School robotics clubs need a small wheeled robot that follows a black line on a white floor. Pupils build it from a kit, program it, race it and repair it. They assemble it with screwdrivers, a small spanner, side cutters and glue, and do no soldering. Boards and wiring should stay visible. Use is indoors and dry, on painted boards with taped joints.

Clubs already own lesson programs and stacking accessories for Uno-pattern controllers (68.6 x 53.3 mm, 2.54 mm headers, USB type B). They also own chargers for two-cell lithium packs, and spare wheels for a 5.4 mm round shaft, 9 mm long, with flats 3.7 mm apart.

The maker is a small educational-electronics firm with a routing and assembly shop. Its contract suppliers cover sheet metal, machining, casting, printing, plastic and rubber moulding, circuit boards and catalogue parts.

| Need | Target or limit |
|---|---|
| Volume | 2,000 kits a year |
| Outside size | 240 x 175 x 75 mm (L x W x H) at most |
| Mass, ready to run | 400 g at most |
| Line | 19 mm tape, still sensed 35 mm off centre |
| Tightest bend | 250 mm radius, at reduced speed |
| Straight speed | 0.5 m/s, to the end of the charge |
| Track joints | 1 mm steps |
| Supply | 7.4 V, 4.4 W average, 0.7 h running |
| Wheel removal | by hand; the drive stands a 30 N pull along the axle |
| Held wheel | one minute without damage |
| USB on the desk | must not start the wheels |
| Drop | 0.7 m on to a wooden floor |
| Repair | a stripped drive part must not scrap the drive |
| Cost | 45 euros a kit, without tools |

# The design

**What the track asks of the wheels**

1. **Load cases.** I plan for 350 g, or 3.43 N. With the centre of mass an estimated 40 mm ahead of the axle and the front supports at 164 mm, the front carries 3.43 x 40/164 = 0.84 N and each wheel 1.3 N. The hardest push is a 1 mm joint under the front supports. A 6.5 mm ball radius meets the step at 32 degrees. With friction of 0.3 that takes 0.84 x tan(32 + 17) = 0.97 N, or 0.97 x 0.0325/2 = 0.016 N m at each wheel.

2. **Steering by two driven wheels.** A steered front axle would need its own actuator, a linkage and a differential. Two motors at different speeds do both jobs. With the sensors held on a 250 mm bend, 165.5 mm ahead, the axle's middle runs at √(250² − 165.5²) = 187 mm radius. The inner wheel then turns at 0.45 of the outer one's speed.

3. **65 mm wheels.** The geared drive turns the wheel at 250 rpm on 6 V, which is 0.85 m/s. The motor bridge loses about 2 V, so at the pack's 6.0 V cut-off the motor sees 4 V. That leaves 0.57 m/s, or about 0.52 with the front supports' drag, before gear losses. A 50 mm wheel would reach only 0.41.

**Fitting two drives beside a 53 mm controller**

4. **Motors point forward.** Each gear case starts 40 mm from the centreline and the controller's edge is at 26.7, so 13.3 mm is free inboard. A motor lying across the robot needs 27.3 mm. It would widen the robot by 28 mm to 185, over the limit, or put the boards on posts of 20 mm or more. So a crown gear turns the drive through a right angle. The robot is 2 x 78.3 = 157 mm wide.

5. **Four meshes.** The ratio is 29/9 x 32/12 x 32/12 x 30/14 = 49.1. Every parallel pair has 44 teeth at module 0.5, so all share one 11 mm centre distance. A 2 mm pin and the output axle carry every gear but the motor's pinion. Rated wheel torque is 0.02 N m at 6 V, but behind the bridge a tenth less on 7.4 V and a third less at cut-off, against the 0.016 needed for a moment at a joint. Without one 32/12 stage it would be 0.0075.

6. **Own gears in a case that opens.** A bought, closed gearmotor would save tools, but it usually comes without spare gears. At 4,000 drives a year moulds are reasonable. Nylon and acetal alternate through the train, so no gear runs on its own material. One case design serves both sides, because the left drive is turned over.

7. **Plain bearings.** The 5.4 mm shafts run in 5.6 mm greased holes in the ABS case. At 1.3 N a wheel, ball bearings would spend money for little.

8. **Zinc uprights.** Two M3 x 30 screws clamp case and lid to each 4.5 mm thick bracket, and two M3 x 8 screws enter its foot from below. A bent sheet bracket's foot would lie where the lower nut sits, 3 mm above the deck.

**Seeing the line from a leaning plate**

9. **Five sensors at 16 mm pitch.** The outer ones sit at 32 mm, so half the tape's width keeps the line in sight to 32 + 9.5 = 41.5 mm. Three would reach 25.5. Four would leave none on the centreline. Tape midway between two sensors covers both their centres.

10. **Two nylon glides outside the sensor row.** A single central support in the sensor row would take the middle sensor's place. Ball casters have more parts and pick up fluff; a moulded cup costs less. The glides are 122 mm apart. If a joint lifts one, the centre of mass stays inside the triangle of both wheels and the other glide.

11. **Sensor height.** The plate leans nose down by 3.5 degrees. The sensors hang through windows, soldered 1.5 mm off their bar, with faces 2.9 to 3.3 mm above the floor. That suits short-range reflective sensors and clears a 1 mm joint.

**One plate instead of a body**

12. **3 mm polycarbonate, routed.** The plate's area is about 170 cm², so it weighs about 60 g. Aluminium of that thickness would weigh about 140 g and take the robot past 400 g. Acrylic cracks more readily in a drop. A mould this large is hard to justify at 2,000 a year, while routing cuts outline, slots and 0.7 mm pockets in one set-up. Inside corners have 1.5 mm radii. There is no cover, which serves both cost and visibility.

**Power that is hard to misuse**

13. **Pack.** 7.4 V x 0.45 Ah = 3.3 Wh, which gives 0.75 h at 4.4 W. It is a protected pack, held to the waist by two 10 mm hook-and-loop straps, with its balance plug in the open for charging. Cable ties would have to be cut at every change of pack, and side cutters can pierce a lithium cell and start a fire.

14. **Motor shield.** A stalled motor takes 1.1 A at 6 V, and one L293D channel carries 0.6 A. Each motor therefore gets a whole chip with its two bridges in parallel, behind a 0.5 A resettable fuse that isn't in the model yet. A diode and jumper feed the controller from the battery, and the diode stops USB power from reaching the motors.

15. **Cables.** A seven-core flat cable runs from the bar under battery and controller to the shield. Motor leads run along the deck to the rear terminal. None crosses a moving joint.

**Making**

- Chassis plate: routed polycarbonate.
- Gear cases, lids and wheel hubs: moulded ABS.
- Glides, motor pinions, second gears, output gears and inner stubs: moulded nylon.
- Crown and third gears: moulded acetal.
- Motor straps: moulded TPE, stretched over hooks on the case.
- Brackets: die-cast zinc, with milled and tapped feet, nickel plated.
- Tyres: pressed natural rubber.
- Three FR4 boards, etched and assembled.
- Bought: motors, pins, axles, standoffs, fasteners, pack, switch, connectors and battery straps.

**Assembly and service**

1. On the bench, solder the motor and switch leads and both ends of the flat cable.
2. Push the glides in from below and fit the standoffs.
3. Build each drive, also on the maker's bench: stub, axle and pin, then crown, second, third and output gears, grease and lid. Add motor, strap and bracket.
4. Screw the drives to the deck and the sensor bar to the wing.
5. Lay the cables and strap the battery down over the flat cable.
6. Fit controller and shield, glue the switch into its pocket and screw six wire ends into the terminals.
7. Stretch the tyres over the hubs and push the wheels on.

For repair, pull the wheel, undo the two M3 x 30 screws, unhook the strap and draw the motor out. Then undo two tapping screws and lift the lid. The gears come out together, because the stub's flange lies under the crown gear. The second gear is trapped between two pressed parts, so its spare comes as a complete axle set. A spare motor must come with its pinion pressed on and its leads soldered.

**Check against the brief**

| Target | Verdict |
|---|---|
| 2,000 a year | met; processes chosen for it |
| Size | met: 211 x 157 x 65 mm |
| Mass | met: 350 g |
| Line 35 mm off centre | met by geometry: 41.5 mm |
| 250 mm bend | geometry allows it; to be tested |
| 0.5 m/s | to be tested; 0.52 at cut-off by calculation, before gear losses; if these take it under 0.5, a bridge that loses less must replace the L293D |
| 1 mm joints | to be tested; behind the bridge the rated torque falls from 0.018 to 0.013 N m as the pack empties, against the 0.016 needed, with stall torque in reserve; clearance 2.9 mm |
| 7.4 V | met |
| 4.4 W, 0.7 h | 0.75 h by calculation; to be tested |
| Wheel by hand, 30 N pull | to be tested |
| Held wheel | missed: on a low battery the motor's fuse may not open; one that does has to be chosen and tested |
| USB can't start the wheels | met by the diode with the power switch off; not met with it on, when an uploaded program can run them from the battery: the shield needs a lock-out, still to be worked out |
| Drop | to be tested, with the pack in its straps |
| Repair | met; second and output gears only as an axle set, the motor pinion only on a wired motor |
| Controller, charger and wheel interfaces | partly met; missed for stacking accessories: they fit only in place of the motor shield, which has no sockets on top; it needs stacking headers, and room for them over terminals and flat cable has to be worked out, as has which accessories can do without the pins that motors and sensors use |
| Assembly without soldering | met; soldered parts and drives come finished |
| Cost | not costed; the bare routed plate, glides, plain bearings and common drive serve it, but parts and bench work have to be added up against the 45 euros before release |

**Weak spots I must still cure**

- The lid is screwed only near the motor, about 20 mm from the axle, so a hard pull may open the seam at the rear. It needs a screw or hook behind the axle, unless a sum for 30 N shows that the seam stays shut.
- At stall the last mesh carries 0.08/0.0075 = 10.7 N on 2.2 mm of face. That is about 32 MPa at the tooth root, with a form factor of 0.3. Forcing a wheel by hand can strip it. That stays open: I have to work out a wider last mesh or a hub that slips first.
- A held motor on 5.4 V draws about 1.0 A, only twice what its fuse holds, so the fuse opens slowly. On a low battery it may not open. The motor needs a fuse that opens before it can burn a hand or itself, even at 1.1 x 4/6 = 0.73 A, or 0.73/1.2 = 0.61 A once the winding is 50 K warmer. Tests must show that this fuse, which has more resistance, still rides over joints and leaves 0.5 m/s on a low battery.
- The pack cuts off over 7 A, but plug and switch are rated at 3 A. A partial short could overheat them. The robot's positive lead needs a fuse between plug and switch, which protects both with any spare pack, yet carries two held motors and the boards and rides over both motors reversing; its rating has to be worked out, and so has a place where pupils can change it without soldering.

I haven't yet put the fuses, the lock-out and the stacking headers into the model below. Without all three I won't release it: pupils don't solder, so they couldn't add the headers later.

design.py (build123d, millimetres) builds the pieces and their assembly, and ends with product, the parts list, where each made piece names the folder of its shop programs. Its other words: bodies: what moves as one, the first standing still; joins: how the copies of a body hold; joints: a tree, each at 0 in the pose drawn; flexible: thin and springy; stops: copies that meet at the end of a range; couples: gears, screws, belts and cables; rolls: how it runs on the floor; cables: drawn only; order: each copy with the way it comes from, and how far; show: about six seconds of the product at work; along: threaded on before the wire is fixed; in_place: wound, tied or threaded where it sits; yearly: how many are made in a year; spec: the ratings, loads, sizes and flows of such a product; drives: what moves each axis. Part 1 of 2:

FILE: design.py
"""Line follower: a bat-shaped plate with two gearmotors, a controller with its motor shield and a five-channel sensor bar."""
from math import acos, asin, atan2, cos, degrees, hypot, pi, radians, sin, tan

from build123d import *


# Chassis frame: x to the right, y forward from the axle, z up from the plate's top.
SIDES = (-1, 1)  # left, right
ON = (Align.CENTER, Align.CENTER, Align.MIN)
UNDER = (Align.CENTER, Align.CENTER, Align.MAX)
FLIP = Rot(180, 0, 0)
DRAFT = 0.6
SLOPE = tan(radians(DRAFT))
LEAD_IN = 0.3
AXLE_Z = 11.75
M3, M3_CLEAR, NUT_H = 3, 3.2, 2.4

# Chassis plate
PLATE_T = 3
DECK_X, DECK_REAR, DECK_FRONT = 59.5, -13.5, 55.5
WAIST_X, WAIST_REAR, WAIST_FRONT = 32, 74.5, 137.5
WING = [(62, 153), (74.5, 146.5), (77.5, 149), (63.5, 179.5)]  # notch, swept tip, ear
NOSE_X, NOSE_Y = 50, 176
REAR_NOTCH_X, REAR_NOTCH = 37.5, (16, 10, 4)  # mouth, floor, depth
SCALLOPS_Y, SCALLOP = (90.5, 105.5, 120.5), (11.5, 6.5, 2.5)
NOSE_NOTCHES_X, NOSE_NOTCH = (35, 21, 7), (11, 6, 2.5)
PLATE_INSIDE_R, PLATE_OUTSIDE_R = 1.5, 1
SLOT_W = 3
CROSS_SLOT_L, CROSS_SLOTS_Y = 21, (131.5, 146.5)
WIDE_SLOT_L, WIDE_SLOT_W, WIDE_SLOT_Y = 17, 5, 139
GILL_X, GILL_Y, GILL_L, GILL_PITCH, GILL_ANGLE = 17.5, 72.5, 9, 4.6, 52
PACK_SLOT_X, PACK_SLOT_L, PACK_STRAPS_Y = 13.5, 13, (96, 116)
SPARE_HOLES = [(56, -9), (56, 52.5), (23, 90), (23, 125.5), (27.5, 145), (47, 155.5)]
WINDOW_L, WINDOW_W = 11.5, 10  # the sensors look down through these
RECESS, NUT_RELIEF_L, SEAT_PLAY = 0.7, 6, 1  # shallow pockets let the lower motor nuts turn, and seat the switch

# Glides
GLIDE_X, GLIDE_Y, GLIDE_D, GLIDE_WALL, GLIDE_RISE = 61, 164, 13, 0.9, 4.5
GLIDE_DROP = 4.2  # centre of the ball end under the plate's top
GLIDE_COLLAR_D = 14.6  # bears under the plate
GLIDE_PLAY, GLIDE_TIGHT, GLIDE_RIB_W, GLIDE_RIB_RAMP = 0.2, 0.08, 1.2, 0.8  # four ribs grip in the plate and the cup gives between them: 30 N push it home

# Wheels: z runs outward from the inner flange
WHEEL_X, WHEEL_W, TYRE_D = 63.3, 15, 65
FLANGE_R, FLANGE_T, RIM_R, RIM_WALL = 27.4, 1.2, 26.4, 1.9
WEB_T, WEB_LOW, WEB_HIGH, WEB_BLEND = 2.1, 10.2, 13.8, 3
WEB_FACE = [(7, WEB_HIGH), (10, 12.4), (20.8, 11.8), (23.2, WEB_LOW)]  # radius and height: a raised centre, a flat cone and a trough inside the rim
HUB_HOLES, HUB_HOLE_D, HUB_HOLE_R, HUB_COLLAR_WALL, HUB_COLLAR_Z = 8, 8.5, 16, 1.3, 7.2
HUB_RIB_T, HUB_RIB_Z = 1.6, 6.2
HUB_BOSS_D, HUB_BOSS_OUT, HUB_CORE_D, HUB_DIMPLE_D = 8.4, 3, 3.2, 4.5
HUB_TIGHT, HUB_MOUTH_L = 0.01, 4.5  # the socket fits beyond its drafted mouth
HUB_SLIT_W, HUB_SLIT_L = 1.2, 9  # parts the boss into two jaws, one on each flat; the wheel goes on and off with about 22 N
TYRE_KEY_W, TYRE_KEY_H = 3, 0.9  # two ribs across the rim's bed drive the tyre
TYRE_SHOULDER, TYRE_CROWN_W, TYRE_STRETCH = 1, 5, 0.6
TREAD_BLOCKS, TREAD_DEPTH, GROOVE_W, GROOVE_OFFSET = 30, 0.6, 0.7, 2.6
SIPE_W, SIPE_TIP, SIPE_SKEW, POCKET_W, POCKET_L = 1, 1.3, 0.7, 3.4, 3.5

# Gear case: z is the output axis, from the inboard face outward; y runs to the motor
CASE_X, CASE_W, CASE_T, CASE_REAR, CASE_FRONT = 40, 22.5, 18.8, -11.3, 26
CASE_MID, CASE_SEAM = CASE_T / 2, 13.6
CASE_WALL, CASE_FLOOR, CASE_REAR_R, CASE_FRONT_R, CASE_EDGE_R, CASE_INSIDE_R = 1.2, 1.3, 4.5, 1.5, 0.8, 0.3
LID_WALL = 1.6  # the lid bears twice the pull that takes a wheel off
NECK_D, NECK_T, NECK_END = 22.4, 17.4, 38
NECK_RIB_W, NECK_RIB_PITCH, NECK_RIB_RAMP = 1, 8, 2  # four ribs hold the motor's flats without play
HOOK_Y, HOOK_L, HOOK_W, HOOK_H = 30.2, 4, 4, 1.8
LUG_W, LUG_T, LUG_END, LUG_HOLE_Y, LUG_HOLE_D = 5, 2.6, -16.5, -14, 2.8
MOUNT_Y, MOUNT_PITCH, MOUNT_D, MOUNT_BOSS_D = 20.5, 17.5, 3.1, 5.4
CASE_SCREW_X, CASE_SCREW_Y, CASE_SCREW_D, CASE_SCREW_L, CASE_SCREW_BOSS_D = 5, 23, 2, 8, 4
CASE_SCREW_SEAT, CASE_SCREW_HEAD_D = 16.6, 4.1
PILOT_D, PILOT_L = 1.65, 6
PEGS, PEG_D, PEG_H, PEG_BOSS_D = [(8.6, -8.6), (8.9, 23.8)], 1.5, 2, 4
NUB_D, NUB_H, RING_D, RING_H = 4, 1.7, 8, 0.6
SHAFT_D, SHAFT_FLATS, SHAFT_OUT, SHAFT_ROUND, SHAFT_HOLE_D, SHAFT_HOLE_L = 5.4, 3.7, 9, 1, 1.6, 4
DETENT_BACK, DETENT_R, DETENT_H, DETENT_W = 6.3, 1, 0.15, 2  # a bead at the tip of each jaw drops into a groove across the shaft's flat
RUN = 0.2  # running play of moulded bores
END_PLAY, CROWN_PLAY = 0.2, 0.05  # at each thrust face; under the crown gear, which its mesh presses on its boss and pad

# Gear train, 49.1 to 1, all inside the case
MODULE, PRESSURE_ANGLE, SHIFT, BACKLASH = 0.5, 20, 0.3, 0.08
PINION_ADDENDUM, WHEEL_ADDENDUM, TIP_PLAY = 1, 1.35, 0.2  # in modules: long teeth stay in mesh when all the bearings' play is taken up
MOTOR_TEETH, CROWN_TEETH, PINION_TEETH, WHEEL_TEETH, LAST_TEETH, OUTPUT_TEETH = 9, 29, 12, 32, 14, 30
PIN_Y = MODULE * (PINION_TEETH + WHEEL_TEETH) / 2
PIN_D, PIN_L, PIN_Z, PIN_BOSS_D, PIN_PLAY = 2, 18, 1.2, 4.4, 0.1
AXLE_L, AXLE_START, KNURL_D, KNURL_BORE = 24, 1, 2.15, 1.95  # the knurls of axle and motor shaft bite 0.2 into their seats; they are drawn plain
CROWN_Z = (4.85, 6.35, 7.55, 11.1, 12.6)  # disc, tooth roots, tooth tips, pinion's end, spacer's end
CROWN_INNER_R, CROWN_OUTER_R, CROWN_DISC_R, GEAR_HUB_D = 7.25, 8.25, 8.4, 4
CROWN_TIP_FALL, CROWN_PAD_D = 0.1, 2  # the tips fall outward to keep a land; a pad under the mesh keeps the crown from tipping, so the contact ratio stays over 1.2
SECOND_Z = (8.6, 10.6, 14.7)  # wheel, pinion, end
THIRD_Z = (12.8, 14.3, 17.1)
OUTPUT_Z = (14.9, 17.1, 17.3)  # wheel, shoulder, shaft
STUB_FLANGE_Z, STUB_FLANGE_T, STUB_SLEEVE_D, SHOULDER_D = 2.3, 1, 4.2, 7.5
MOTOR_PINION_Z, MOTOR_PINION_L, MOTOR_PINION_SHIFT, MOTOR_PINION_TIP_D, MOTOR_PINION_ROOT_D = 5.5, 4.5, 0.4, 5.8, 3.4

# Motor, FA-130 pattern: z runs along the shaft from the can's front face
MOTOR_Y, MOTOR_D, MOTOR_FLATS, CAN_L, MOTOR_L, CAN_WALL = 27, 20.1, 15.1, 20, 25, 0.5
MOTOR_NOSE_D, MOTOR_NOSE_L, MOTOR_TAIL_D, MOTOR_TAIL_L, MOTOR_SHAFT_D, MOTOR_SHAFT_OUT = 6.15, 1.7, 10, 2.3, 2, 9.4
MOTOR_PLAY, CAP_WALL, BUSH_D = 0.15, 1.2, 4.5
STACK_D, STACK_Z, STACK_L, MAGNET_BORE, MAGNET_L, COMMUTATOR_D, BRUSH_Z = 12.8, -10, 8, 13.8, 12, 3.4, -21.5
TAG_X, TAG_Y = 7.5, -7.3
CAN_TAB_W, CAN_TAB_L, CAN_SLIT_W, MOTOR_TAIL_FLAT, REAR_BUSH_Z = 2, 2, 0.6, 3.9, -26.7
STRAP_T, STRAP_W, STRAP_START, STRAP_PAD_W, STRAP_PAD_L, STRAP_RING_D, STRAP_BEND_R = 0.8, 8.5, 28.2, 11, 9, 16.5, 1.5
STRAP_STRETCH = 0.4  # moulded this much short of its hooks, so that it presses the motor home
STRAP_LEAN = 3  # the pads thicken toward their tips, so that the mould shuts on a slope in and beside their windows

# Motor bracket: x along the plate, y up from the foot, z inward from the gear case
BRACKET_L, BRACKET_H, BRACKET_T, BRACKET_DRAFT = 15, 2 * AXLE_Z, 4.5, 1
BRACKET_WINDOW_L, BRACKET_WINDOW_TOP, BRACKET_WINDOW_R = 12, 17.5, 2
BRACKET_WINDOW_BOTTOM = 9.5
FOOT_PITCH, FOOT_TAP_DEPTH, FOOT_DRILL_DEPTH, M3_CORE = 9, 6, 7.5, 2.5

# Boards: x and y as on the chassis
BOARD_T, PITCH, TAIL = 1.6, 2.54, 1
UNO_REAR, UNO_W, UNO_L, UNO_NOSE, UNO_NOSE_X = -11, 53.34, 66.04, 2.54, (-11.2, 21.6)
UNO_HOLES = [(UNO_W / 2 - across, UNO_REAR + along) for along, across in [(13.97, 2.54), (15.24, 50.8), (66.04, 7.62), (66.04, 35.56)]]  # Arduino Uno pattern
STANDOFF_L, STANDOFF_AF, STANDOFF_STUD = 10, 5.5, 6
SOCKET_H, HEADER_PIN, HEADER_OUT, CONTACT_GRIP = 8.5, 0.64, 5.8, 0.04
SHIELD_Z = STANDOFF_L + BOARD_T + SOCKET_H + PITCH
HEADER_X = UNO_W / 2 - PITCH
HEADERS = [(count, Location((side * HEADER_X, UNO_REAR + along), side * 90)) for count, side, along in [(6, 1, 39.37), (6, 1, 57.15), (8, -1, 54.61), (8, -1, 32.77)]]  # Uno rows: power, analogue, D0 to D7, D8 to AREF
BAR_L, BAR_W, BAR_Y, BAR_R = 96, 19.5, 160.5, 2
BAR_SCREW_X, BAR_SLOT_X, BAR_SLOT_L, BAR_PADS_Y = 44, 38, 16, 154
SENSORS, SENSOR_PITCH, SENSOR_Y, SENSOR_W, SENSOR_H, SENSOR_EYES = 5, 16, 165.5, 7, 6, 2.8
SENSOR_STAND = 1.5  # soldered in a jig so far off the bar, which brings the faces to 3 above the floor
TERMINAL_PITCH, TERMINAL_W, TERMINAL_H, TERMINAL_WIRE_Z = 5, 7.6, 10, 3.4
DIP_ROWS, DIP_SOCKET, DIP_BODY, DIP_LIFT, DIP_LEG, DIP_LEG_IN = 3 * PITCH, (20.3, 10, 3.6), (19.2, 6.4, 3.3), 4.5, (0.5, 0.25), 2.5
CAN_CAP_D, CAN_CAP_H = 5.2, 7.8
USB_SIZE, JACK_W, JACK_H, JACK_L, JACK_AXIS_Z, JACK_BORE = (12, 16.2, 10.9), 9, 11, 14.4, 6.2, 6.3

# Battery, its straps, switch and plugs
RIBBON_D, LEAD_D, MOTOR_WIRE_D = 1.3, 1.7, 1.4
PACK_FRONT, PACK_L, PACK_W, PACK_H, PACK_R, PACK_WRAP = 124, 34.5, 23, 16.7, 3.5, 0.4
PACK_TAIL = [(0, PACK_W, PACK_H, PACK_R), (3, 22.8, 15.6, 3.5), (7, 22, 12.4, 3.4), (11, 20, 7.5, 3)]  # behind the cells, width, height, corner
GUARD_SIZE, GUARD_Y = (18, 2, 10), -PACK_L - 1  # the pack's protection board
PACK_STRAP_W, PACK_STRAP_T, PACK_STRAP_LEAN, PACK_STRAP_BEND_R = 10, 1.2, 5, 1
PACK_STRAP_LAP = (-8, 6)  # the free end lies over the top from this x and down the right side to this z, about 30 long
SWITCH_SIZE, SWITCH_LEVER, SWITCH_TRAVEL, SWITCH_PIN_PITCH = (13, 7, 6.9), (4, 4, 3), 4, 4.7
SWITCH_X, SWITCH_Y, SWITCH_ANGLE = 37.7, 63.6, -34
SWITCH_TAG, SLEEVE_D, SLEEVE_L = (1.2, 3.5, 0.4), 2.3, 5.5
PLUG_SIZE, RECEPTACLE_SIZE, PLUG_IN, BALANCE_SIZE = (14, 5.6, 3), (18, 7, 4.4), 8, (9.8, 7.6, 4)
PLUS_POLE, MINUS_POLE = -1.25, 1.25  # JST RCY, 2.5 pitch: each pole runs straight through plug and receptacle

# The plate leans forward until the glides' ball ends meet the floor
TILT = degrees(asin((TYRE_D - GLIDE_D) / 2 / hypot(GLIDE_Y, AXLE_Z + GLIDE_DROP)) - atan2(AXLE_Z + GLIDE_DROP, GLIDE_Y))


def both_sides(points):
    return [(side * x, y) for side in SIDES for x, y in points]


def row(count, pitch):
    return [(k - (count - 1) / 2) * pitch for k in range(count)]


MOUNTS = both_sides([(MOUNT_PITCH / 2, MOUNT_Y)])
CASE_SCREWS = both_sides([(CASE_SCREW_X, CASE_SCREW_Y)])
BRUSHES = [Location((0, 0, BRUSH_Z), (0, angle, 0)) for angle in (0, 180)]
FOOT_HOLES = both_sides([(CASE_X - BRACKET_T / 2, MOUNT_Y + y) for y in row(2, FOOT_PITCH)])
NUT_RELIEFS = both_sides([(CASE_X - BRACKET_T - NUT_H / 2, MOUNT_Y)])
SWITCH_SEAT = [size + SEAT_PLAY for size in SWITCH_SIZE[:2]]
BAR_HOLES = both_sides([(BAR_SCREW_X, SENSOR_Y)])
GLIDES = both_sides([(GLIDE_X, GLIDE_Y)])
GILLS = [Location((side * GILL_X, GILL_Y), 90 - side * (90 - GILL_ANGLE)) * Pos(0, step) for side in SIDES for step in row(3, GILL_PITCH)]
PACK_SLOTS = both_sides([(PACK_SLOT_X, y) for y in PACK_STRAPS_Y])
CROSS_SLOTS = [(0, y) for y in (*CROSS_SLOTS_Y, BAR_PADS_Y)]  # the foremost clears the bar's solder joints
WINDOWS = [(x, SENSOR_Y) for x in row(SENSORS, SENSOR_PITCH)]
PLATE_HOLES = [*both_sides(SPARE_HOLES), *UNO_HOLES[:2], *both_sides(UNO_HOLES[2:]), *FOOT_HOLES, *BAR_HOLES]


def pin_row(count, pitch, drill, y=0):
    """Pins of a soldered part, each as x, y and drill, in the order of their numbers."""
    return [(x, y, drill) for x in row(count, pitch)]


DIP_PINS = pin_row(8, PITCH, 0.8, -DIP_ROWS / 2) + pin_row(8, -PITCH, 0.8, DIP_ROWS / 2)
SENSOR_PINS = pin_row(2, PITCH, 0.8, -SENSOR_EYES / 2) + pin_row(2, -PITCH, 0.8, SENSOR_EYES / 2)
CAN_CAP_PINS, BEAD_CAP_PINS = pin_row(2, 2, 0.8), pin_row(2, 2.5, 0.8)
USB_PINS = pin_row(2, -2.5, 0.9, 15) + pin_row(2, 2.5, 0.9, 13) + pin_row(2, 12.04, 2.3, 10.3)
JACK_PINS = [(0, 13.7, 3), (0, 7.7, 3), (4.7, 10.7, 3)]
BUTTON_PINS = [(x, y, 1) for x in row(2, 4.5) for y in row(2, 6.5)]

# Soldered parts that are pieces of their own: reference, place on the board, pins
CONTROLLER_PARTS = {
    **{f"J{k}": (place, pin_row(count, PITCH, 1)) for k, (count, place) in enumerate(HEADERS, 1)},
    "J5": (Pos(-11.4, UNO_REAR - 6.3), USB_PINS),
    "J6": (Pos(19.05, UNO_REAR - 3.6), JACK_PINS),
    "SW1": (Pos(-22, -6.3), BUTTON_PINS)}
SHIELD_PARTS = {
    "J1": (Pos(6.5, -7.2), pin_row(5, TERMINAL_PITCH, 1.3)),  # its first solder joint clears the USB shell below it
    "J2": (Location((0, 53.6), 180), pin_row(5, TERMINAL_PITCH, 1.3)),
    "J3": (Location((20.3, 8.1), 90), pin_row(2, TERMINAL_PITCH, 1.3)),
    "J4": (Location((18, 22.6), 90), pin_row(2, PITCH, 1)),
    "U1": (Pos(-3.2, 6.3), DIP_PINS), "U2": (Pos(-1.9, 40.9), DIP_PINS), "U3": (Pos(-1.9, 23.4), DIP_PINS),
    **{f"C{k}": (Pos(at), CAN_CAP_PINS) for k, at in enumerate([(10.2, 6.5), (12.7, 28.4), (-16, 47.9), (-10.9, 14.8), (-16.5, 2.3)], 1)},
    **{f"C{k}": (Location(at, 90), BEAD_CAP_PINS) for k, at in enumerate([(-16.8, 9.3), (-16.4, 42.5), (-14, 22.2)], 6)}}
BAR_PARTS = {f"U{k}": (Pos(at) * FLIP, SENSOR_PINS) for k, at in enumerate(WINDOWS, 1)}
HEADER_PADS = [(*tuple((place * Pos(x, 0)).position)[:2], 1) for count, place in HEADERS for x in row(count, PITCH)]
# Wire pads of the flat cable: minus, plus, sensors 1 to 5
BAR_PADS = pin_row(SENSORS + 2, PITCH, 0.8, BAR_PADS_Y)
# Beside the analogue row the shield has a pad for each input, five for ground and six for 5 V; beside the power row, one for each pin
INPUT_PADS, GROUND_PADS, PLUS_PADS = [[(x - k * PITCH, y, 0.8) for x, y, _ in HEADER_PADS[6:6 + count]] for k, count in enumerate((6, 5, 6), 1)]
POWER_PADS = [(x - PITCH, y, 0.8) for x, y, _ in HEADER_PADS[:6]]
SHIELD_PADS = [GROUND_PADS[-1], PLUS_PADS[-2], *INPUT_PADS[:SENSORS]]


# Chassis

def plate_outline():
    def notch(middle, along, inward, size):
        mouth, floor, depth = size
        return [Vector(middle) + Vector(along) * way * width / 2 + Vector(inward) * down for way, width, down in [(-1, mouth, 0), (-1, floor, depth), (1, floor, depth), (1, mouth, 0)]]

    half = [*notch((REAR_NOTCH_X, DECK_REAR), (1, 0), (0, 1), REAR_NOTCH), (DECK_X, DECK_REAR), (DECK_X, DECK_FRONT), (WAIST_X, WAIST_REAR),
            *[corner for y in SCALLOPS_Y for corner in notch((WAIST_X, y), (0, 1), (-1, 0), SCALLOP)], (WAIST_X, WAIST_FRONT), *WING, (NOSE_X, NOSE_Y),
            *[corner for x in NOSE_NOTCHES_X for corner in notch((x, NOSE_Y), (-1, 0), (0, -1), NOSE_NOTCH)]]
    corners = [Vector(p) for p in half] + [Vector(-Vector(p).X, Vector(p).Y) for p in reversed(half)]
    hollow = [b for a, b, c in zip(corners[-1:] + corners, corners, corners[1:] + corners) if (b - a).cross(c - b).Z < 0]
    with BuildSketch(mode=Mode.PRIVATE) as outline:
        Polygon(*corners, align=None)
        for radius, chosen in ((PLATE_INSIDE_R, hollow), (PLATE_OUTSIDE_R, [p for p in corners if p not in hollow])):
            fillet([v for v in outline.vertices() if Vector(v) in chosen], radius)
    return outline.sketch


def make_chassis_plate():
    outline = plate_outline()
    with BuildPart() as plate:
        with BuildSketch():
            add(outline)
            with Locations(*CROSS_SLOTS):
                SlotOverall(CROSS_SLOT_L, SLOT_W, mode=Mode.SUBTRACT)
            with Locations((0, WIDE_SLOT_Y)):
                RectangleRounded(WIDE_SLOT_L, WIDE_SLOT_W, PLATE_INSIDE_R, mode=Mode.SUBTRACT)
            with Locations(*GILLS):
                SlotOverall(GILL_L, SLOT_W, mode=Mode.SUBTRACT)
            with Locations(*PACK_SLOTS):
                SlotOverall(PACK_SLOT_L, SLOT_W, rotation=90, mode=Mode.SUBTRACT)
            with Locations(*WINDOWS):
                RectangleRounded(WINDOW_L, WINDOW_W, PLATE_INSIDE_R, mode=Mode.SUBTRACT)
        extrude(amount=-PLATE_T)
        with BuildSketch():
            with Locations(*NUT_RELIEFS):
                SlotOverall(NUT_RELIEF_L, SLOT_W, rotation=90)
            with Locations((SWITCH_X, SWITCH_Y)):
                RectangleRounded(*SWITCH_SEAT, PLATE_INSIDE_R, rotation=SWITCH_ANGLE)
        extrude(amount=-RECESS, mode=Mode.SUBTRACT)
        with Locations(*PLATE_HOLES):
            Hole(M3_CLEAR / 2)
        with Locations(*GLIDES):
            Hole(GLIDE_D / 2)
    return plate.part


def make_glide():
    ball, cup, rib = GLIDE_D / 2, (GLIDE_D - GLIDE_PLAY) / 2, (GLIDE_D + GLIDE_TIGHT) / 2
    room, lean = cup - GLIDE_WALL, GLIDE_RISE * SLOPE
    with BuildPart() as glide:
        with BuildSketch(Plane.XZ):
            Polygon((cup - 0.1, -PLATE_T), (rib, -PLATE_T), (rib, -GLIDE_RIB_RAMP), (cup - 0.1, 0), align=None)
        revolve(axis=Axis.Z)
        with BuildSketch():
            with PolarLocations(cup, 4):
                Rectangle(2 * GLIDE_WALL, GLIDE_RIB_W)
        extrude(amount=-PLATE_T, mode=Mode.INTERSECT)
        with BuildSketch(Plane.XZ):
            with BuildLine():
                RadiusArc((0, -GLIDE_DROP - ball), (ball, -GLIDE_DROP), -ball)
                Polyline((ball, -GLIDE_DROP), (GLIDE_COLLAR_D / 2, -GLIDE_DROP), (GLIDE_COLLAR_D / 2, -PLATE_T), (cup, -PLATE_T),
                         (cup - (PLATE_T + GLIDE_RISE) * SLOPE, GLIDE_RISE - LEAD_IN), (cup - 2 * lean - LEAD_IN / 2, GLIDE_RISE), (room + 2 * lean, GLIDE_RISE), (room, -GLIDE_DROP))
                RadiusArc((room, -GLIDE_DROP), (0, -GLIDE_DROP - room), room)
                Line((0, -GLIDE_DROP - room), (0, -GLIDE_DROP - ball))
            make_face()
        revolve(axis=Axis.Z)
    return glide.part


def bracket_casting(foot_stock):
    """The bracket as it leaves the die, with stock under its foot."""
    with BuildPart() as casting:
        with BuildSketch():
            with Locations((0, (BRACKET_H - foot_stock) / 2)):
                RectangleRounded(BRACKET_L, BRACKET_H + foot_stock, 0.5)
        extrude(amount=BRACKET_T, taper=BRACKET_DRAFT)
        chamfer(casting.faces().sort_by(Axis.Z)[-1].edges(), 0.25)
        with BuildSketch(Plane.XY.offset(BRACKET_T)):
            with Locations((0, (BRACKET_WINDOW_TOP + BRACKET_WINDOW_BOTTOM) / 2)):
                RectangleRounded(BRACKET_WINDOW_L, BRACKET_WINDOW_TOP - BRACKET_WINDOW_BOTTOM, BRACKET_WINDOW_R)
        extrude(amount=-BRACKET_T, taper=3 * BRACKET_DRAFT, mode=Mode.SUBTRACT)
        with Locations(*[(0, AXLE_Z + y) for y in row(2, MOUNT_PITCH)]):
            Cone(M3_CLEAR / 2, M3_CLEAR / 2 + BRACKET_T * tan(radians(2 * BRACKET_DRAFT)), BRACKET_T, align=ON, mode=Mode.SUBTRACT)
    return casting.part


def make_motor_bracket():
    casting = bracket_casting(foot_stock=1)
    with BuildPart() as bracket:
        add(casting)
        split(bisect_by=Plane.XZ, keep=Keep.BOTTOM)  # the foot is milled square
        with Locations(Plane.XZ):
            with Locations(*[(x, BRACKET_T / 2) for x in row(2, FOOT_PITCH)]):
                Hole(M3 / 2, FOOT_TAP_DEPTH)
                Hole(M3_CORE / 2, FOOT_DRILL_DEPTH)
    return bracket.part


# Wheels

def two_flats(diameter, across):
    """A round with two flats square to y: the section of motor, neck and wheel shaft."""
    with BuildSketch(mode=Mode.PRIVATE) as section:
        Circle(diameter / 2)
        Rectangle(diameter + 1, across, mode=Mode.INTERSECT)
    return section.sketch


def detents(shaft_tip):
    return [Location((0, side * (SHAFT_FLATS / 2 - DETENT_H + DETENT_R), shaft_tip - DETENT_BACK), (0, 90, 0)) for side in SIDES]


def under_web(drop):
    """Half section of all that lies under the web's outer face, lowered by drop."""
    rim, bottom = RIM_R - RIM_WALL / 2, -HUB_BOSS_OUT - 1
    with BuildSketch(mode=Mode.PRIVATE) as section:
        Polygon((0, bottom), (rim, bottom), *[(r, z - drop) for r, z in [(rim, WEB_LOW), *reversed(WEB_FACE), (0, WEB_HIGH)]], align=None)
        fillet(section.vertices().filter_by_position(Axis.X, 1, rim - 1), WEB_BLEND)
    return section.sketch


def make_wheel_hub():
    face, inside, back = under_web(0), under_web(WEB_T / 2), under_web(WEB_T)
    socket, mouth = [two_flats(SHAFT_D - less, SHAFT_FLATS - less) for less in (HUB_TIGHT, HUB_TIGHT - 2 * HUB_MOUTH_L * SLOPE)]
    bore, lean, middle = RIM_R - RIM_WALL, WHEEL_W / 2 * tan(radians(2 * DRAFT)), WEB_LOW - WEB_T / 2
    socket_floor = CASE_X + CASE_T + SHAFT_OUT - WHEEL_X
    with BuildPart() as hub:
        with Locations((0, 0, HUB_COLLAR_Z)):  # collars, ribs and boss stand behind the web
            with PolarLocations(HUB_HOLE_R, HUB_HOLES):
                Cone(HUB_HOLE_D / 2 + HUB_COLLAR_WALL, HUB_HOLE_D / 2 + HUB_COLLAR_WALL + 10 * SLOPE, 10, align=ON)
        with BuildSketch(Plane.XY.offset(WHEEL_W)):
            with PolarLocations(RIM_R / 2, HUB_HOLES, 180 / HUB_HOLES):
                Rectangle(RIM_R - 2, HUB_RIB_T)
        extrude(amount=HUB_RIB_Z - WHEEL_W, taper=DRAFT)
        with Locations((0, 0, -HUB_BOSS_OUT)):
            Cone(HUB_BOSS_D / 2, HUB_BOSS_D / 2 + 20 * SLOPE, 20, align=ON)
        revolve(Plane.XZ * inside, Axis.Z, mode=Mode.INTERSECT)
        with BuildSketch(Plane.XZ):  # the web, and the rim with its two flanges
            add(face)
            add(back, mode=Mode.SUBTRACT)
            Polygon((bore + lean, 0), (FLANGE_R, 0), (FLANGE_R, FLANGE_T - 0.2), (RIM_R, FLANGE_T), (RIM_R, WHEEL_W - FLANGE_T), (FLANGE_R, WHEEL_W - FLANGE_T + 0.2),
                    (FLANGE_R, WHEEL_W), (bore + lean, WHEEL_W), (bore, middle), align=None)
        revolve(axis=Axis.Z)
        with Locations((0, 0, WHEEL_W / 2)):
            with PolarLocations(RIM_R, 2):
                Box(2 * TYRE_KEY_H, TYRE_KEY_W, WHEEL_W - FLANGE_T)
        with Locations((0, 0, HUB_COLLAR_Z)):
            with PolarLocations(HUB_HOLE_R, HUB_HOLES):
                Cone(HUB_HOLE_D / 2, HUB_HOLE_D / 2 + 10 * SLOPE, 10, align=ON, mode=Mode.SUBTRACT)
        for section, taper in ((socket, 0), (mouth, DRAFT)):  # TT gearmotor shaft, 5.4 with 3.7 flats
            extrude(Plane.XY.offset(-HUB_BOSS_OUT) * section, amount=socket_floor + HUB_BOSS_OUT, taper=taper, mode=Mode.SUBTRACT)
        chamfer(hub.faces().sort_by(Axis.Z)[0].inner_wires()[0].edges(), LEAD_IN)
        with Locations(*detents(socket_floor)):
            Cylinder(DETENT_R, DETENT_W)
        with Locations((0, 0, socket_floor)):
            Cone(HUB_CORE_D / 2, HUB_CORE_D / 2 - 0.1, WEB_HIGH - WEB_T - socket_floor, align=ON, mode=Mode.SUBTRACT)
        with BuildSketch(Plane.YZ.shift_origin((0, 0, -HUB_BOSS_OUT))) as slit:
            Trapezoid(HUB_SLIT_W, HUB_SLIT_L, 90 - DRAFT, align=(Align.CENTER, Align.MIN))
            fillet(slit.vertices().group_by(Axis.Y)[-1], HUB_SLIT_W / 3)
        extrude(amount=HUB_BOSS_D, both=True, mode=Mode.SUBTRACT)
        with Locations((0, 0, WEB_HIGH)):
            Cone(HUB_DIMPLE_D / 2 - 0.4, HUB_DIMPLE_D / 2, 0.4, align=UNDER, mode=Mode.SUBTRACT)
    return hub.part


def tyre_section(depth):
    """Half section of the full tyre, its running face lowered by depth; z counts from its middle."""
    crown, side, flat = TYRE_D / 2 - depth, WHEEL_W / 2, TYRE_CROWN_W / 2
    radius = ((side - flat) ** 2 + TYRE_SHOULDER ** 2) / (2 * TYRE_SHOULDER)
    with BuildSketch(Plane.XZ, mode=Mode.PRIVATE) as section:
        with BuildLine():
            Polyline((crown - TYRE_SHOULDER, side), (FLANGE_R, side), (FLANGE_R, side - FLANGE_T + 0.2), (RIM_R, side - FLANGE_T),
                     (RIM_R - TYRE_STRETCH, side - FLANGE_T - TYRE_STRETCH), (RIM_R - TYRE_STRETCH, 0))  # solid, and stretched 2 % on to the rim
            RadiusArc((crown - TYRE_SHOULDER, side), (crown, flat), radius)
            Line((crown, flat), (crown, 0))
            mirror(about=Plane.XZ)
        make_face()
    return section.sketch


def make_tyre():
    full, carcass = tyre_section(0), tyre_section(TREAD_DEPTH)
    side, block = WHEEL_W / 2, pi * TYRE_D / TREAD_BLOCKS
    with BuildPart() as cuts:  # one block of the tread, on both shoulders
        with BuildSketch(Plane.YZ.offset(TYRE_D / 2 - TYRE_SHOULDER - 2 * TREAD_DEPTH)):
            with Locations((block / 2, side - POCKET_L / 2)):
                Rectangle(POCKET_W, POCKET_L)
            with BuildLine():
                Polyline(*[(x - SIPE_W / 2, y) for x, y in [(0, side), (0, GROOVE_OFFSET + 1), (SIPE_SKEW, SIPE_TIP)]],
                         *[(x + SIPE_W / 2, y) for x, y in [(SIPE_SKEW, SIPE_TIP), (0, GROOVE_OFFSET + 1), (0, side)]], close=True)
            make_face()
            mirror(about=Plane.XZ)
        extrude(amount=4 * TYRE_SHOULDER, dir=(1, 0, 0))
        revolve(carcass, Axis.Z, mode=Mode.SUBTRACT)
    with BuildPart() as tyre:
        revolve(full, Axis.Z)
        Box(2 * (RIM_R + TYRE_KEY_H), TYRE_KEY_W, WHEEL_W, mode=Mode.SUBTRACT)
        with BuildSketch(Plane.XZ):
            with Locations(*[(TYRE_D / 2, z) for z in row(3, GROOVE_OFFSET)]):
                Rectangle(1.5 * TREAD_DEPTH, GROOVE_W)
        revolve(axis=Axis.Z, mode=Mode.SUBTRACT)
        with PolarLocations(0, TREAD_BLOCKS):
            add(cuts.part, mode=Mode.SUBTRACT)
    return tyre.part


# Gear case

def case_outline(z, inset=0):
    """The case's outline at height z, widest at its middle; with inset, that of the room inside."""
    inset += abs(z - CASE_MID) * SLOPE
    with BuildSketch(Plane.XY.offset(z), mode=Mode.PRIVATE) as outline:
        with Locations((0, (CASE_FRONT + CASE_REAR) / 2)):
            Rectangle(CASE_W - 2 * inset, CASE_FRONT - CASE_REAR - 2 * inset)
        fillet(outline.vertices().group_by(Axis.Y)[0], CASE_REAR_R - inset)
        fillet(outline.vertices().group_by(Axis.Y)[-1], max(CASE_FRONT_R - inset, 2 * CASE_INSIDE_R))
    return outline.sketch


def case_room(depth, wall, screw_boss_d):
    """The room for the gears, from the seam down (a negative depth) or up, less the bosses that stand in it."""
    outline = case_outline(CASE_SEAM, wall)
    with BuildPart() as room:
        extrude(outline, amount=depth, taper=DRAFT)
        fillet(room.faces().sort_by(Axis.Z)[0 if depth < 0 else -1].edges(), CASE_INSIDE_R)
        with Locations(Plane((0, 0, CASE_SEAM), (1, 0, 0), (0, 0, depth))):
            for places, diameter in ((MOUNTS, MOUNT_BOSS_D), (CASE_SCREWS, screw_boss_d), (both_sides(PEGS), PEG_BOSS_D)):
                with Locations(*[(x, y if depth > 0 else -y) for x, y in places]):
                    Cone(diameter / 2, diameter / 2 + abs(depth) * SLOPE, abs(depth), align=ON, mode=Mode.SUBTRACT)
    return room.part.solids().sort_by(SortBy.VOLUME)[-1]


def motor_pocket():
    """The seat of a 130-size motor in the neck, with the hole for its nose."""
    mouth = two_flats(MOTOR_D + MOTOR_PLAY + 2 * (NECK_END - MOTOR_Y) * SLOPE, MOTOR_FLATS + MOTOR_PLAY + 2 * (NECK_END - MOTOR_Y) * SLOPE)
    with BuildPart() as pocket:
        with BuildSketch(Plane.XZ.offset(-NECK_END)):
            with Locations((0, CASE_MID)):
                add(mouth)
        extrude(amount=NECK_END - MOTOR_Y, taper=DRAFT)
        with BuildSketch(Plane.YZ.shift_origin((0, 0, CASE_MID)), mode=Mode.PRIVATE) as ribs:
            Polygon((MOTOR_Y, MOTOR_FLATS / 2), (NECK_END - NECK_RIB_RAMP, MOTOR_FLATS / 2), (NECK_END, MOTOR_FLATS / 2 + LEAD_IN), (MOTOR_Y, MOTOR_FLATS / 2 + LEAD_IN), align=None)
            mirror(about=Plane.XZ)
        for x in row(2, NECK_RIB_PITCH):
            extrude(Pos(x, 0) * ribs.sketch, amount=NECK_RIB_W / 2, both=True, dir=(1, 0, 0), mode=Mode.SUBTRACT)
        with Locations(Plane.XZ.offset(-MOTOR_Y) * Pos(0, CASE_MID)):
            Cylinder((MOTOR_NOSE_D + MOTOR_PLAY) / 2, MOTOR_Y - CASE_FRONT + CASE_WALL + 0.4, align=ON)
    return pocket.part


def make_gear_case():
    outline, neck = case_outline(CASE_MID), two_flats(NECK_D, NECK_T)
    room, pocket = case_room(CASE_FLOOR - CASE_SEAM, CASE_WALL, CASE_SCREW_BOSS_D), motor_pocket()
    with BuildPart() as case:
        extrude(outline, amount=-CASE_MID, taper=DRAFT)
        fillet(case.faces().sort_by(Axis.Z)[0].edges(), CASE_EDGE_R)
        extrude(outline, amount=CASE_SEAM - CASE_MID, taper=DRAFT)
        with BuildSketch(Plane.XZ.offset(-NECK_END)):
            with Locations((0, CASE_MID)):
                add(neck)
        extrude(amount=NECK_END - CASE_FRONT + CASE_WALL / 2)
        with BuildSketch(Plane.YZ):  # room for the lid behind the neck
            Polygon((0, CASE_SEAM), (CASE_FRONT, CASE_SEAM), (CASE_FRONT + CASE_MID * SLOPE, CASE_SEAM + CASE_MID), (0, CASE_SEAM + CASE_MID), align=None)
        extrude(amount=CASE_W, both=True, mode=Mode.SUBTRACT)
        with BuildSketch(Plane.YZ.shift_origin((0, HOOK_Y, CASE_MID))):  # the strap rides up these hooks and drops behind them
            Polygon((0, NECK_T / 2), (HOOK_L, NECK_T / 2), (HOOK_L / 3, NECK_T / 2 + HOOK_H), (0, NECK_T / 2 + HOOK_H), align=None)
            mirror(about=Plane.XZ)
        extrude(amount=HOOK_W / 2, both=True, dir=(1, 0, 0))
        with Locations((0, LUG_END, CASE_MID)):
            Box(LUG_W, CASE_REAR - LUG_END + CASE_WALL / 2, LUG_T, align=(Align.CENTER, Align.MIN, Align.CENTER))
        add(room, mode=Mode.SUBTRACT)
        with Locations((0, 0, CASE_FLOOR)):
            Cylinder(RING_D / 2, STUB_FLANGE_Z - END_PLAY - CASE_FLOOR, align=ON)
            with Locations((0, PIN_Y)):
                Cone(PIN_BOSS_D / 2 + 0.1, PIN_BOSS_D / 2, CROWN_Z[0] - CROWN_PLAY - CASE_FLOOR, align=ON)
            with Locations((0, PIN_Y + CROWN_INNER_R)):
                Cone(CROWN_PAD_D / 2 + 0.1, CROWN_PAD_D / 2, CROWN_Z[0] - CROWN_PLAY - CASE_FLOOR, align=ON)
        add(pocket, mode=Mode.SUBTRACT)
        with Locations((0, 0, CASE_SEAM)):
            with Locations(*both_sides(PEGS)):
                Cone(PEG_D / 2, PEG_D / 2 - 0.1, PEG_H, align=ON)
            with Locations(*CASE_SCREWS):
                Cone(PILOT_D / 2 - PILOT_L * SLOPE, PILOT_D / 2, PILOT_L, align=UNDER, mode=Mode.SUBTRACT)
            with Locations(*MOUNTS):
                Cone(MOUNT_D / 2, MOUNT_D / 2 + CASE_SEAM * SLOPE, CASE_SEAM, align=UNDER, mode=Mode.SUBTRACT)
            with Locations((0, LUG_HOLE_Y)):
                Hole(LUG_HOLE_D / 2)
            with Locations((0, PIN_Y)):
                Hole((PIN_D + PIN_PLAY) / 2, CASE_SEAM - PIN_Z)
            Hole((SHAFT_D + RUN) / 2)
        for y, z, diameter in ((PIN_Y, CROWN_Z[0] - CROWN_PLAY, PIN_D + PIN_PLAY), (0, STUB_FLANGE_Z - END_PLAY, SHAFT_D + RUN)):
            with Locations((0, y, z)):
                Cone(diameter / 2, diameter / 2 + LEAD_IN, LEAD_IN, align=UNDER, mode=Mode.SUBTRACT)
    return case.part


def make_gear_case_lid():
    ceiling, boss_end = CASE_T - CASE_FLOOR, THIRD_Z[-1] + END_PLAY
    outline, room = case_outline(CASE_SEAM), case_room(ceiling - CASE_SEAM, LID_WALL, CASE_SCREW_HEAD_D + 1.8)
    with BuildPart() as lid:
        extrude(outline, amount=CASE_T - CASE_SEAM, taper=DRAFT)
        fillet(lid.faces().sort_by(Axis.Z)[-1].edges(), CASE_EDGE_R)
        add(room, mode=Mode.SUBTRACT)
        with Locations((0, 0, CASE_T)):
            Cylinder(RING_D / 2, RING_H, align=ON)
            with Locations((0, PIN_Y)):
                Cone(NUB_D / 2, NUB_D / 2 - 0.1, NUB_H, align=ON)
            with Locations(*CASE_SCREWS):
                CounterBoreHole((CASE_SCREW_D + RUN) / 2, CASE_SCREW_HEAD_D / 2, CASE_T - CASE_SCREW_SEAT)
            with Locations(*MOUNTS):
                Hole(MOUNT_D / 2)
        with Locations((0, PIN_Y, boss_end)):
            Cylinder(PIN_BOSS_D / 2, ceiling - boss_end, align=ON)
            Cylinder((PIN_D + PIN_PLAY) / 2, PIN_Z + PIN_L + END_PLAY - boss_end, align=ON, mode=Mode.SUBTRACT)
            Cone(PIN_D / 2 + LEAD_IN, PIN_D / 2, LEAD_IN, align=ON, mode=Mode.SUBTRACT)
        with Locations((0, 0, ceiling)):
            Cylinder((SHAFT_D + RUN) / 2, CASE_T, align=ON, mode=Mode.SUBTRACT)
            Cone((SHAFT_D + RUN) / 2 + LEAD_IN, (SHAFT_D + RUN) / 2, LEAD_IN, align=ON, mode=Mode.SUBTRACT)
        with Locations(*[(x, y, CASE_SEAM) for x, y in both_sides(PEGS)]):
            Cone((PEG_D + RUN) / 2, PEG_D / 2, ceiling - CASE_SEAM, align=ON, mode=Mode.SUBTRACT)
    return lid.part


def strap_face():
    """The outer face of a strap's leg, from its tip to its bend: y, and height over the motor's axis."""
    pad = NECK_T / 2 + STRAP_T
    return [(STRAP_START, pad + (NECK_END - STRAP_START) * tan(radians(STRAP_LEAN))), (NECK_END, pad), (MOTOR_Y + MOTOR_L - 2 * STRAP_BEND_R, MOTOR_FLATS / 2 + STRAP_T + 0.1)]


def make_motor_strap():
    back, neck, motor = MOTOR_Y + MOTOR_L, NECK_T / 2, MOTOR_FLATS / 2
    with BuildPart() as strap:
        with BuildSketch(Plane.YZ.shift_origin((0, 0, CASE_MID))) as bow:
            Polygon((STRAP_START, neck), (NECK_END, neck), (back - STRAP_BEND_R, motor), (back, motor - STRAP_BEND_R), (back, 0), (back + STRAP_T, 0), (back + STRAP_T, motor + STRAP_T),
                    *reversed(strap_face()), align=None)
            fillet(bow.vertices().group_by(Axis.X)[-1].sort_by(Axis.Y)[-1], 2 * STRAP_BEND_R)
            mirror(about=Plane.XZ)
        extrude(amount=STRAP_PAD_W / 2, both=True, dir=(1, 0, 0))
        with BuildSketch(Plane.XY.offset(CASE_MID)):  # two legs, each with a pad round its window
            with Locations((0, STRAP_START)):
                Rectangle(STRAP_W, 2 * MOTOR_L, align=(Align.CENTER, Align.MIN))
                RectangleRounded(STRAP_PAD_W, STRAP_PAD_L, 1.5, align=(Align.CENTER, Align.MIN))
            with Locations((0, HOOK_Y + STRAP_STRETCH)):
                Rectangle(HOOK_W + 0.6, HOOK_L + 1 - STRAP_STRETCH, align=(Align.CENTER, Align.MIN), mode=Mode.SUBTRACT)
        extrude(amount=CASE_T, both=True, mode=Mode.INTERSECT)
        with Locations(Plane.XZ.offset(-back) * Pos(0, CASE_MID)):  # the ring round the motor's rear boss
            Cylinder(STRAP_RING_D / 2, STRAP_T, align=UNDER)
            Cylinder((MOTOR_TAIL_D + RUN) / 2, 3 * STRAP_T, mode=Mode.SUBTRACT)
    return strap.part


# Gears

def involute(angle):
    return tan(angle) - angle


def half_tooth(teeth, shift, radius):
    """Half the angle that an involute tooth takes up at a radius."""
    pressure = radians(PRESSURE_ANGLE)
    base = MODULE * teeth / 2 * cos(pressure)
    thickness = MODULE * (pi / 2 + 2 * shift * tan(pressure)) - BACKLASH / 2
    return thickness / (MODULE * teeth) + involute(pressure) - involute(acos(min(base / radius, 1)))


def gear_section(teeth, shift, tip_d=None, root_d=None):
    """An involute gear. A pinion (positive shift) has a tooth on the y axis and a wheel a gap, so that they mesh along it."""
    own, mate = (PINION_ADDENDUM, WHEEL_ADDENDUM) if shift > 0 else (WHEEL_ADDENDUM, PINION_ADDENDUM)
    tip = (tip_d or MODULE * (teeth + 2 * (shift + own))) / 2
    root = (root_d or MODULE * (teeth + 2 * (shift - mate - TIP_PLAY))) / 2
    foot = max(MODULE * teeth / 2 * cos(radians(PRESSURE_ANGLE)), root + 0.05)
    with BuildSketch(mode=Mode.PRIVATE) as section:
        with BuildLine():
            for k in range(teeth):
                def at(radius, side, tooth=k):
                    angle = pi / 2 + 2 * pi / teeth * (tooth + (shift < 0) / 2) + side * half_tooth(teeth, shift, max(radius, foot))
                    return radius * cos(angle), radius * sin(angle)
                ThreePointArc(at(foot, -1), at((foot + tip) / 2, -1), at(tip, -1))
                Line(at(tip, -1), at(tip, 1))
                ThreePointArc(at(tip, 1), at((foot + tip) / 2, 1), at(foot, 1))
                Polyline(at(foot, 1), at(root, 1), at(root, -1, k + 1), at(foot, -1, k + 1))
        make_face()
    return section.sketch


def crown_tooth(radius, fall=0):
    """Section of a crown tooth at a radius: the rack tooth that rolls with the motor pinion there."""
    rolling = radius * MOTOR_TEETH / CROWN_TEETH
    flank = tan(acos(MODULE * MOTOR_TEETH / 2 * cos(radians(PRESSURE_ANGLE)) / rolling))
    half = pi * radius / CROWN_TEETH - rolling * half_tooth(MOTOR_TEETH, MOTOR_PINION_SHIFT, rolling) - BACKLASH / 2
    root, tip = [(half + (CASE_MID - rolling - z) * flank, z) for z in (CROWN_Z[1], CROWN_Z[2] - fall)]
    with BuildSketch(Plane.YZ.offset(radius), mode=Mode.PRIVATE) as section:
        Polygon(root, tip, (-tip[0], tip[1]), (-root[0], root[1]), align=None)
    return section.sketch


def make_motor_pinion():
    teeth = gear_section(MOTOR_TEETH, MOTOR_PINION_SHIFT, MOTOR_PINION_TIP_D, MOTOR_PINION_ROOT_D)
    with BuildPart() as pinion:
        extrude(teeth, amount=MOTOR_PINION_L)
        Hole(KNURL_BORE / 2)
        chamfer(pinion.faces().sort_by(Axis.Z)[0].inner_wires()[0].edges(), LEAD_IN / 2)
    return pinion.part

def make_crown_gear():
    disc, roots, _, pinion_end, end = CROWN_Z
    sections, pinion = [crown_tooth(CROWN_INNER_R), crown_tooth(CROWN_OUTER_R, CROWN_TIP_FALL)], gear_section(PINION_TEETH, SHIFT)
    with BuildPart() as tooth:
        loft(sections)
    with BuildPart() as gear:
        with Locations((0, 0, disc)):
            Cylinder(CROWN_DISC_R, roots - disc, align=ON)
        with PolarLocations(0, CROWN_TEETH, 90):
            add(tooth.part)
        extrude(Plane.XY.offset(roots) * pinion, amount=pinion_end - roots)
        with Locations((0, 0, disc)):
            Cylinder(GEAR_HUB_D / 2, end - disc, align=ON)
            Cylinder((PIN_D + RUN) / 2, end - disc, align=ON, mode=Mode.SUBTRACT)
            Cone((PIN_D + RUN) / 2 + LEAD_IN, (PIN_D + RUN) / 2, LEAD_IN, align=ON, mode=Mode.SUBTRACT)
    return gear.part


def compound_gear(levels, pinion_teeth):
    start, step, end = levels
    wheel, pinion = gear_section(WHEEL_TEETH, -SHIFT), gear_section(pinion_teeth, SHIFT)
    with BuildPart() as gear:
        extrude(Plane.XY.offset(start) * wheel, amount=step - start)
        extrude(Plane.XY.offset(step) * pinion, amount=end - step)
        with Locations((0, 0, start)):
            Cylinder((PIN_D + RUN) / 2, end - start, align=ON, mode=Mode.SUBTRACT)
            Cone((PIN_D + RUN) / 2 + LEAD_IN, (PIN_D + RUN) / 2, LEAD_IN, align=ON, mode=Mode.SUBTRACT)
    return gear.part


def make_second_gear():
    return compound_gear(SECOND_Z, PINION_TEETH)


def make_third_gear():
    return compound_gear(THIRD_Z, LAST_TEETH)


def shaft_end(inside, hole_depth):
    """The flatted end of a TT gearmotor's shaft; z = 0 is the case's face, and it reaches so far inside."""
    with BuildPart() as end:
        with Locations((0, 0, -inside)):
            Cylinder(SHAFT_D / 2, inside + SHAFT_OUT, align=ON)
        with Locations(*[(0, side * (SHAFT_FLATS + SHAFT_D) / 2, SHAFT_ROUND) for side in SIDES]):
            Box(SHAFT_D, SHAFT_D, SHAFT_OUT, align=ON, mode=Mode.SUBTRACT)
        chamfer(end.faces().sort_by(Axis.Z)[-1].edges(), LEAD_IN)
        with Locations((0, 0, SHAFT_OUT)):
            Hole(SHAFT_HOLE_D / 2, hole_depth)
    return end.part


def make_output_gear():
    start, shoulder, shaft = OUTPUT_Z
    wheel, end = gear_section(OUTPUT_TEETH, -SHIFT), shaft_end(CASE_T - shaft, SHAFT_HOLE_L / 2)
    with BuildPart() as gear:
        extrude(Plane.XY.offset(start) * wheel, amount=shoulder - start)
        with Locations((0, 0, shoulder)):
            Cylinder(SHOULDER_D / 2, shaft - shoulder, align=ON)
        with Locations((0, 0, CASE_T)):
            add(end)
        with Locations(*detents(CASE_T + SHAFT_OUT)):
            Cylinder(DETENT_R, SHAFT_D, mode=Mode.SUBTRACT)
        with Locations((0, 0, start)):
            Cylinder(KNURL_BORE / 2, AXLE_START + AXLE_L - start, align=ON, mode=Mode.SUBTRACT)
            Cone(PIN_D / 2 + LEAD_IN, KNURL_BORE / 2, LEAD_IN, align=ON, mode=Mode.SUBTRACT)
    return gear.part


def make_inner_stub():
    top, end = SECOND_Z[0] - END_PLAY, shaft_end(STUB_FLANGE_Z, SHAFT_HOLE_L)
    with BuildPart() as stub:
        add(end, rotation=(180, 0, 0))
        with Locations((0, 0, STUB_FLANGE_Z)):
            Cylinder(SHOULDER_D / 2, STUB_FLANGE_T, align=ON)
            Cone(STUB_SLEEVE_D / 2, STUB_SLEEVE_D / 2 - 0.1, top - STUB_FLANGE_Z, align=ON)
        with Locations((0, 0, top)):
            Hole(KNURL_BORE / 2, top - AXLE_START)
            Cone(KNURL_BORE / 2, PIN_D / 2 + LEAD_IN, LEAD_IN, align=UNDER, mode=Mode.SUBTRACT)
    return stub.part


# Motor, bought as one unit

def make_motor_can():
    outside, inside = two_flats(MOTOR_D, MOTOR_FLATS), two_flats(MOTOR_D - 2 * CAN_WALL, MOTOR_FLATS - 2 * CAN_WALL)
    with BuildPart() as can:
        extrude(outside, amount=-CAN_L)
        fillet(can.faces().sort_by(Axis.Z)[-1].edges(), 2 * CAN_WALL)
        Cylinder(MOTOR_NOSE_D / 2, MOTOR_NOSE_L, align=ON)
        extrude(Plane.XY.offset(-CAN_WALL) * inside, amount=-CAN_L, mode=Mode.SUBTRACT)
        Hole(BUSH_D / 2)
        with Locations((0, 0, -CAN_L)):  # two tabs, each between two slits, are folded into the end cap
            with GridLocations(0, CAN_TAB_W + CAN_SLIT_W, 1, 2):
                Box(MOTOR_D + 1, CAN_SLIT_W, CAN_TAB_L, align=ON, mode=Mode.SUBTRACT)
            with PolarLocations(MOTOR_D / 2 - CAN_WALL, 2):
                Box(CAN_WALL, CAN_TAB_W, CAN_TAB_L, align=UNDER)
    return can.part


def make_motor_bush():
    with BuildPart() as bush:
        Cylinder(BUSH_D / 2, MOTOR_NOSE_L, align=ON)
        Hole((MOTOR_SHAFT_D + 0.04) / 2)
    return bush.part


def make_motor_magnet():
    inside = two_flats(MOTOR_D - 2 * CAN_WALL, MOTOR_FLATS - 2 * CAN_WALL - 1)
    with BuildPart() as magnet:
        with BuildSketch(Plane.XY.offset(STACK_Z)):
            add(inside)
            Circle(MAGNET_BORE / 2, mode=Mode.SUBTRACT)
            with Locations((MOTOR_D / 2 + 4, 0)):
                Rectangle(MOTOR_D, MOTOR_D, mode=Mode.INTERSECT)
        extrude(amount=MAGNET_L / 2, both=True)
    return magnet.part


def make_motor_end_cap():
    outside, inside = two_flats(MOTOR_D, MOTOR_FLATS), two_flats(MOTOR_D - 2 * CAP_WALL, MOTOR_FLATS - 2 * CAP_WALL)
    brush = make_motor_brush()
    with BuildPart() as cap:
        extrude(Plane.XY.offset(-CAN_L) * outside, amount=CAN_L - MOTOR_L)
        chamfer(cap.faces().sort_by(Axis.Z)[0].edges(), STRAP_BEND_R)
        with Locations((0, 0, -MOTOR_L)):
            Cylinder(MOTOR_TAIL_D / 2, MOTOR_TAIL_L, align=UNDER)
        fillet(cap.faces().sort_by(Axis.Z)[0].edges(), 0.5)
        with Locations((0, -MOTOR_TAIL_FLAT, -MOTOR_L)):
            Box(MOTOR_TAIL_D, MOTOR_TAIL_D, MOTOR_TAIL_L, align=(Align.CENTER, Align.MAX, Align.MAX), mode=Mode.SUBTRACT)
        extrude(Plane.XY.offset(-CAN_L) * inside, amount=CAN_L - MOTOR_L + CAP_WALL + 0.5, mode=Mode.SUBTRACT)
        with PolarLocations(MOTOR_D / 2, 2):  # notches for the can's tabs
            with Locations((0, 0, -CAN_L)):
                Box(3 * CAN_WALL, CAN_TAB_W + 2 * CAN_SLIT_W, MOTOR_L, align=UNDER, mode=Mode.SUBTRACT)
        with Locations((0, 0, REAR_BUSH_Z)):
            Cylinder(BUSH_D / 2, MOTOR_L, align=ON, mode=Mode.SUBTRACT)
        Hole((MOTOR_SHAFT_D + RUN) / 2)
        with Locations(*BRUSHES):
            add(brush, mode=Mode.SUBTRACT)
    return cap.part


def make_motor_brush():
    with BuildPart() as brush:
        with BuildSketch():  # the solder tag runs on as a leaf to the commutator
            Polygon((COMMUTATOR_D / 2, 1.5), (COMMUTATOR_D / 2, TAG_Y), (TAG_X + 1, TAG_Y), (TAG_X + 1, TAG_Y + 0.25), (COMMUTATOR_D / 2 + 0.25, TAG_Y + 0.25), (COMMUTATOR_D / 2 + 0.25, 1.5), align=None)
        extrude(amount=1, both=True, dir=(0, 0, 1))
    return brush.part


def make_motor_rotor():
    with BuildPart() as rotor:
        with BuildSketch(Plane.XY.offset(STACK_Z)):  # three laminated poles
            Circle(STACK_D / 2)
            Circle(STACK_D / 2 - 1.1, mode=Mode.SUBTRACT)
            with PolarLocations(STACK_D / 2, 3, 60):
                Rectangle(4, 2, mode=Mode.SUBTRACT)
            with PolarLocations(STACK_D / 4 - 0.3, 3):
                Rectangle(STACK_D / 2 - 0.6, 1.8)
            Circle(2)
        extrude(amount=STACK_L / 2, both=True)
        with Locations((0, 0, MOTOR_SHAFT_OUT)):
            Cylinder(MOTOR_SHAFT_D / 2, MOTOR_SHAFT_OUT + MOTOR_L + MOTOR_TAIL_L + 0.3, align=UNDER)
        with Locations((0, 0, -CAN_WALL)):
            Cylinder(COMMUTATOR_D / 2, MOTOR_L - CAP_WALL - 2 * CAN_WALL - 0.1, align=UNDER)  # spacer and commutator
    return rotor.part


def make_motor_winding():
    with BuildPart() as coil:
        with BuildSketch(Plane.YZ.offset(2.1)):
            with Locations((0, STACK_Z)):
                RectangleRounded(5.2, STACK_L + 3.4, 1.7)
                Rectangle(1.8, STACK_L, mode=Mode.SUBTRACT)
        extrude(amount=2.5)
    with BuildPart() as winding:
        with PolarLocations(0, 3):
            add(coil.part)
    return winding.part


# Circuit boards and their larger parts

def placed_pins(parts):
    return [(*tuple((place * Pos(x, y)).position)[:2], drill) for place, pins in parts.values() for x, y, drill in pins]


def uno_outline(holes):
    front, (left, right) = UNO_REAR + UNO_L, UNO_NOSE_X
    with BuildSketch(mode=Mode.PRIVATE) as outline:  # Arduino Uno outline
        Polygon((-UNO_W / 2, UNO_REAR), (UNO_W / 2, UNO_REAR), (UNO_W / 2, front), (right + UNO_NOSE, front), (right, front + UNO_NOSE),
                (left, front + UNO_NOSE), (left - UNO_NOSE, front), (-UNO_W / 2, front), align=None)
        with Locations(*holes):
            Circle(M3_CLEAR / 2, mode=Mode.SUBTRACT)
    return outline.sketch


def bar_outline():
    with BuildSketch(mode=Mode.PRIVATE) as outline:
        with Locations((0, BAR_Y)):
            RectangleRounded(BAR_L, BAR_W, BAR_R)
        with Locations(*both_sides([(BAR_SLOT_X, BAR_PADS_Y)])):
            SlotOverall(BAR_SLOT_L, SLOT_W, mode=Mode.SUBTRACT)
        with Locations(*BAR_HOLES):
            Circle(M3_CLEAR / 2, mode=Mode.SUBTRACT)
    return outline.sketch


def bare_board(outline, pins):
    with BuildPart() as board:
        extrude(outline, amount=BOARD_T)
        for drill in {drill for _, _, drill in pins}:
            with Locations(*[(x, y, BOARD_T) for x, y, size in pins if size == drill]):
                Hole(drill / 2)
    return board.part


def make_controller():
    return bare_board(uno_outline(UNO_HOLES), placed_pins(CONTROLLER_PARTS))


def make_motor_shield():
    return bare_board(uno_outline(UNO_HOLES[1:3]), placed_pins(SHIELD_PARTS) + HEADER_PADS + INPUT_PADS + GROUND_PADS + PLUS_PADS + POWER_PADS)


def make_sensor_bar():
    return bare_board(bar_outline(), placed_pins(BAR_PARTS) + BAR_PADS)


def solder_tails(pins, start=0):
    """The leads of a part that stands on z = 0, from start down through the board."""
    with BuildPart() as tails:
        for x, y, drill in pins:
            with Locations((x, y, start)):
                Cylinder(drill / 2 - 0.12, start + BOARD_T + TAIL, align=UNDER)
    return tails.part


def make_reflective_sensor():  # CNY70
    tails = solder_tails(SENSOR_PINS, start=SENSOR_STAND)
    with BuildPart() as sensor:
        with Locations((0, 0, SENSOR_STAND)):
            Box(SENSOR_W, SENSOR_W, SENSOR_H, align=ON)
            with Locations(*[(0, y, SENSOR_H) for y in row(2, SENSOR_EYES)]):
                Hole(1.2, 0.6)
        add(tails)
    return sensor.part
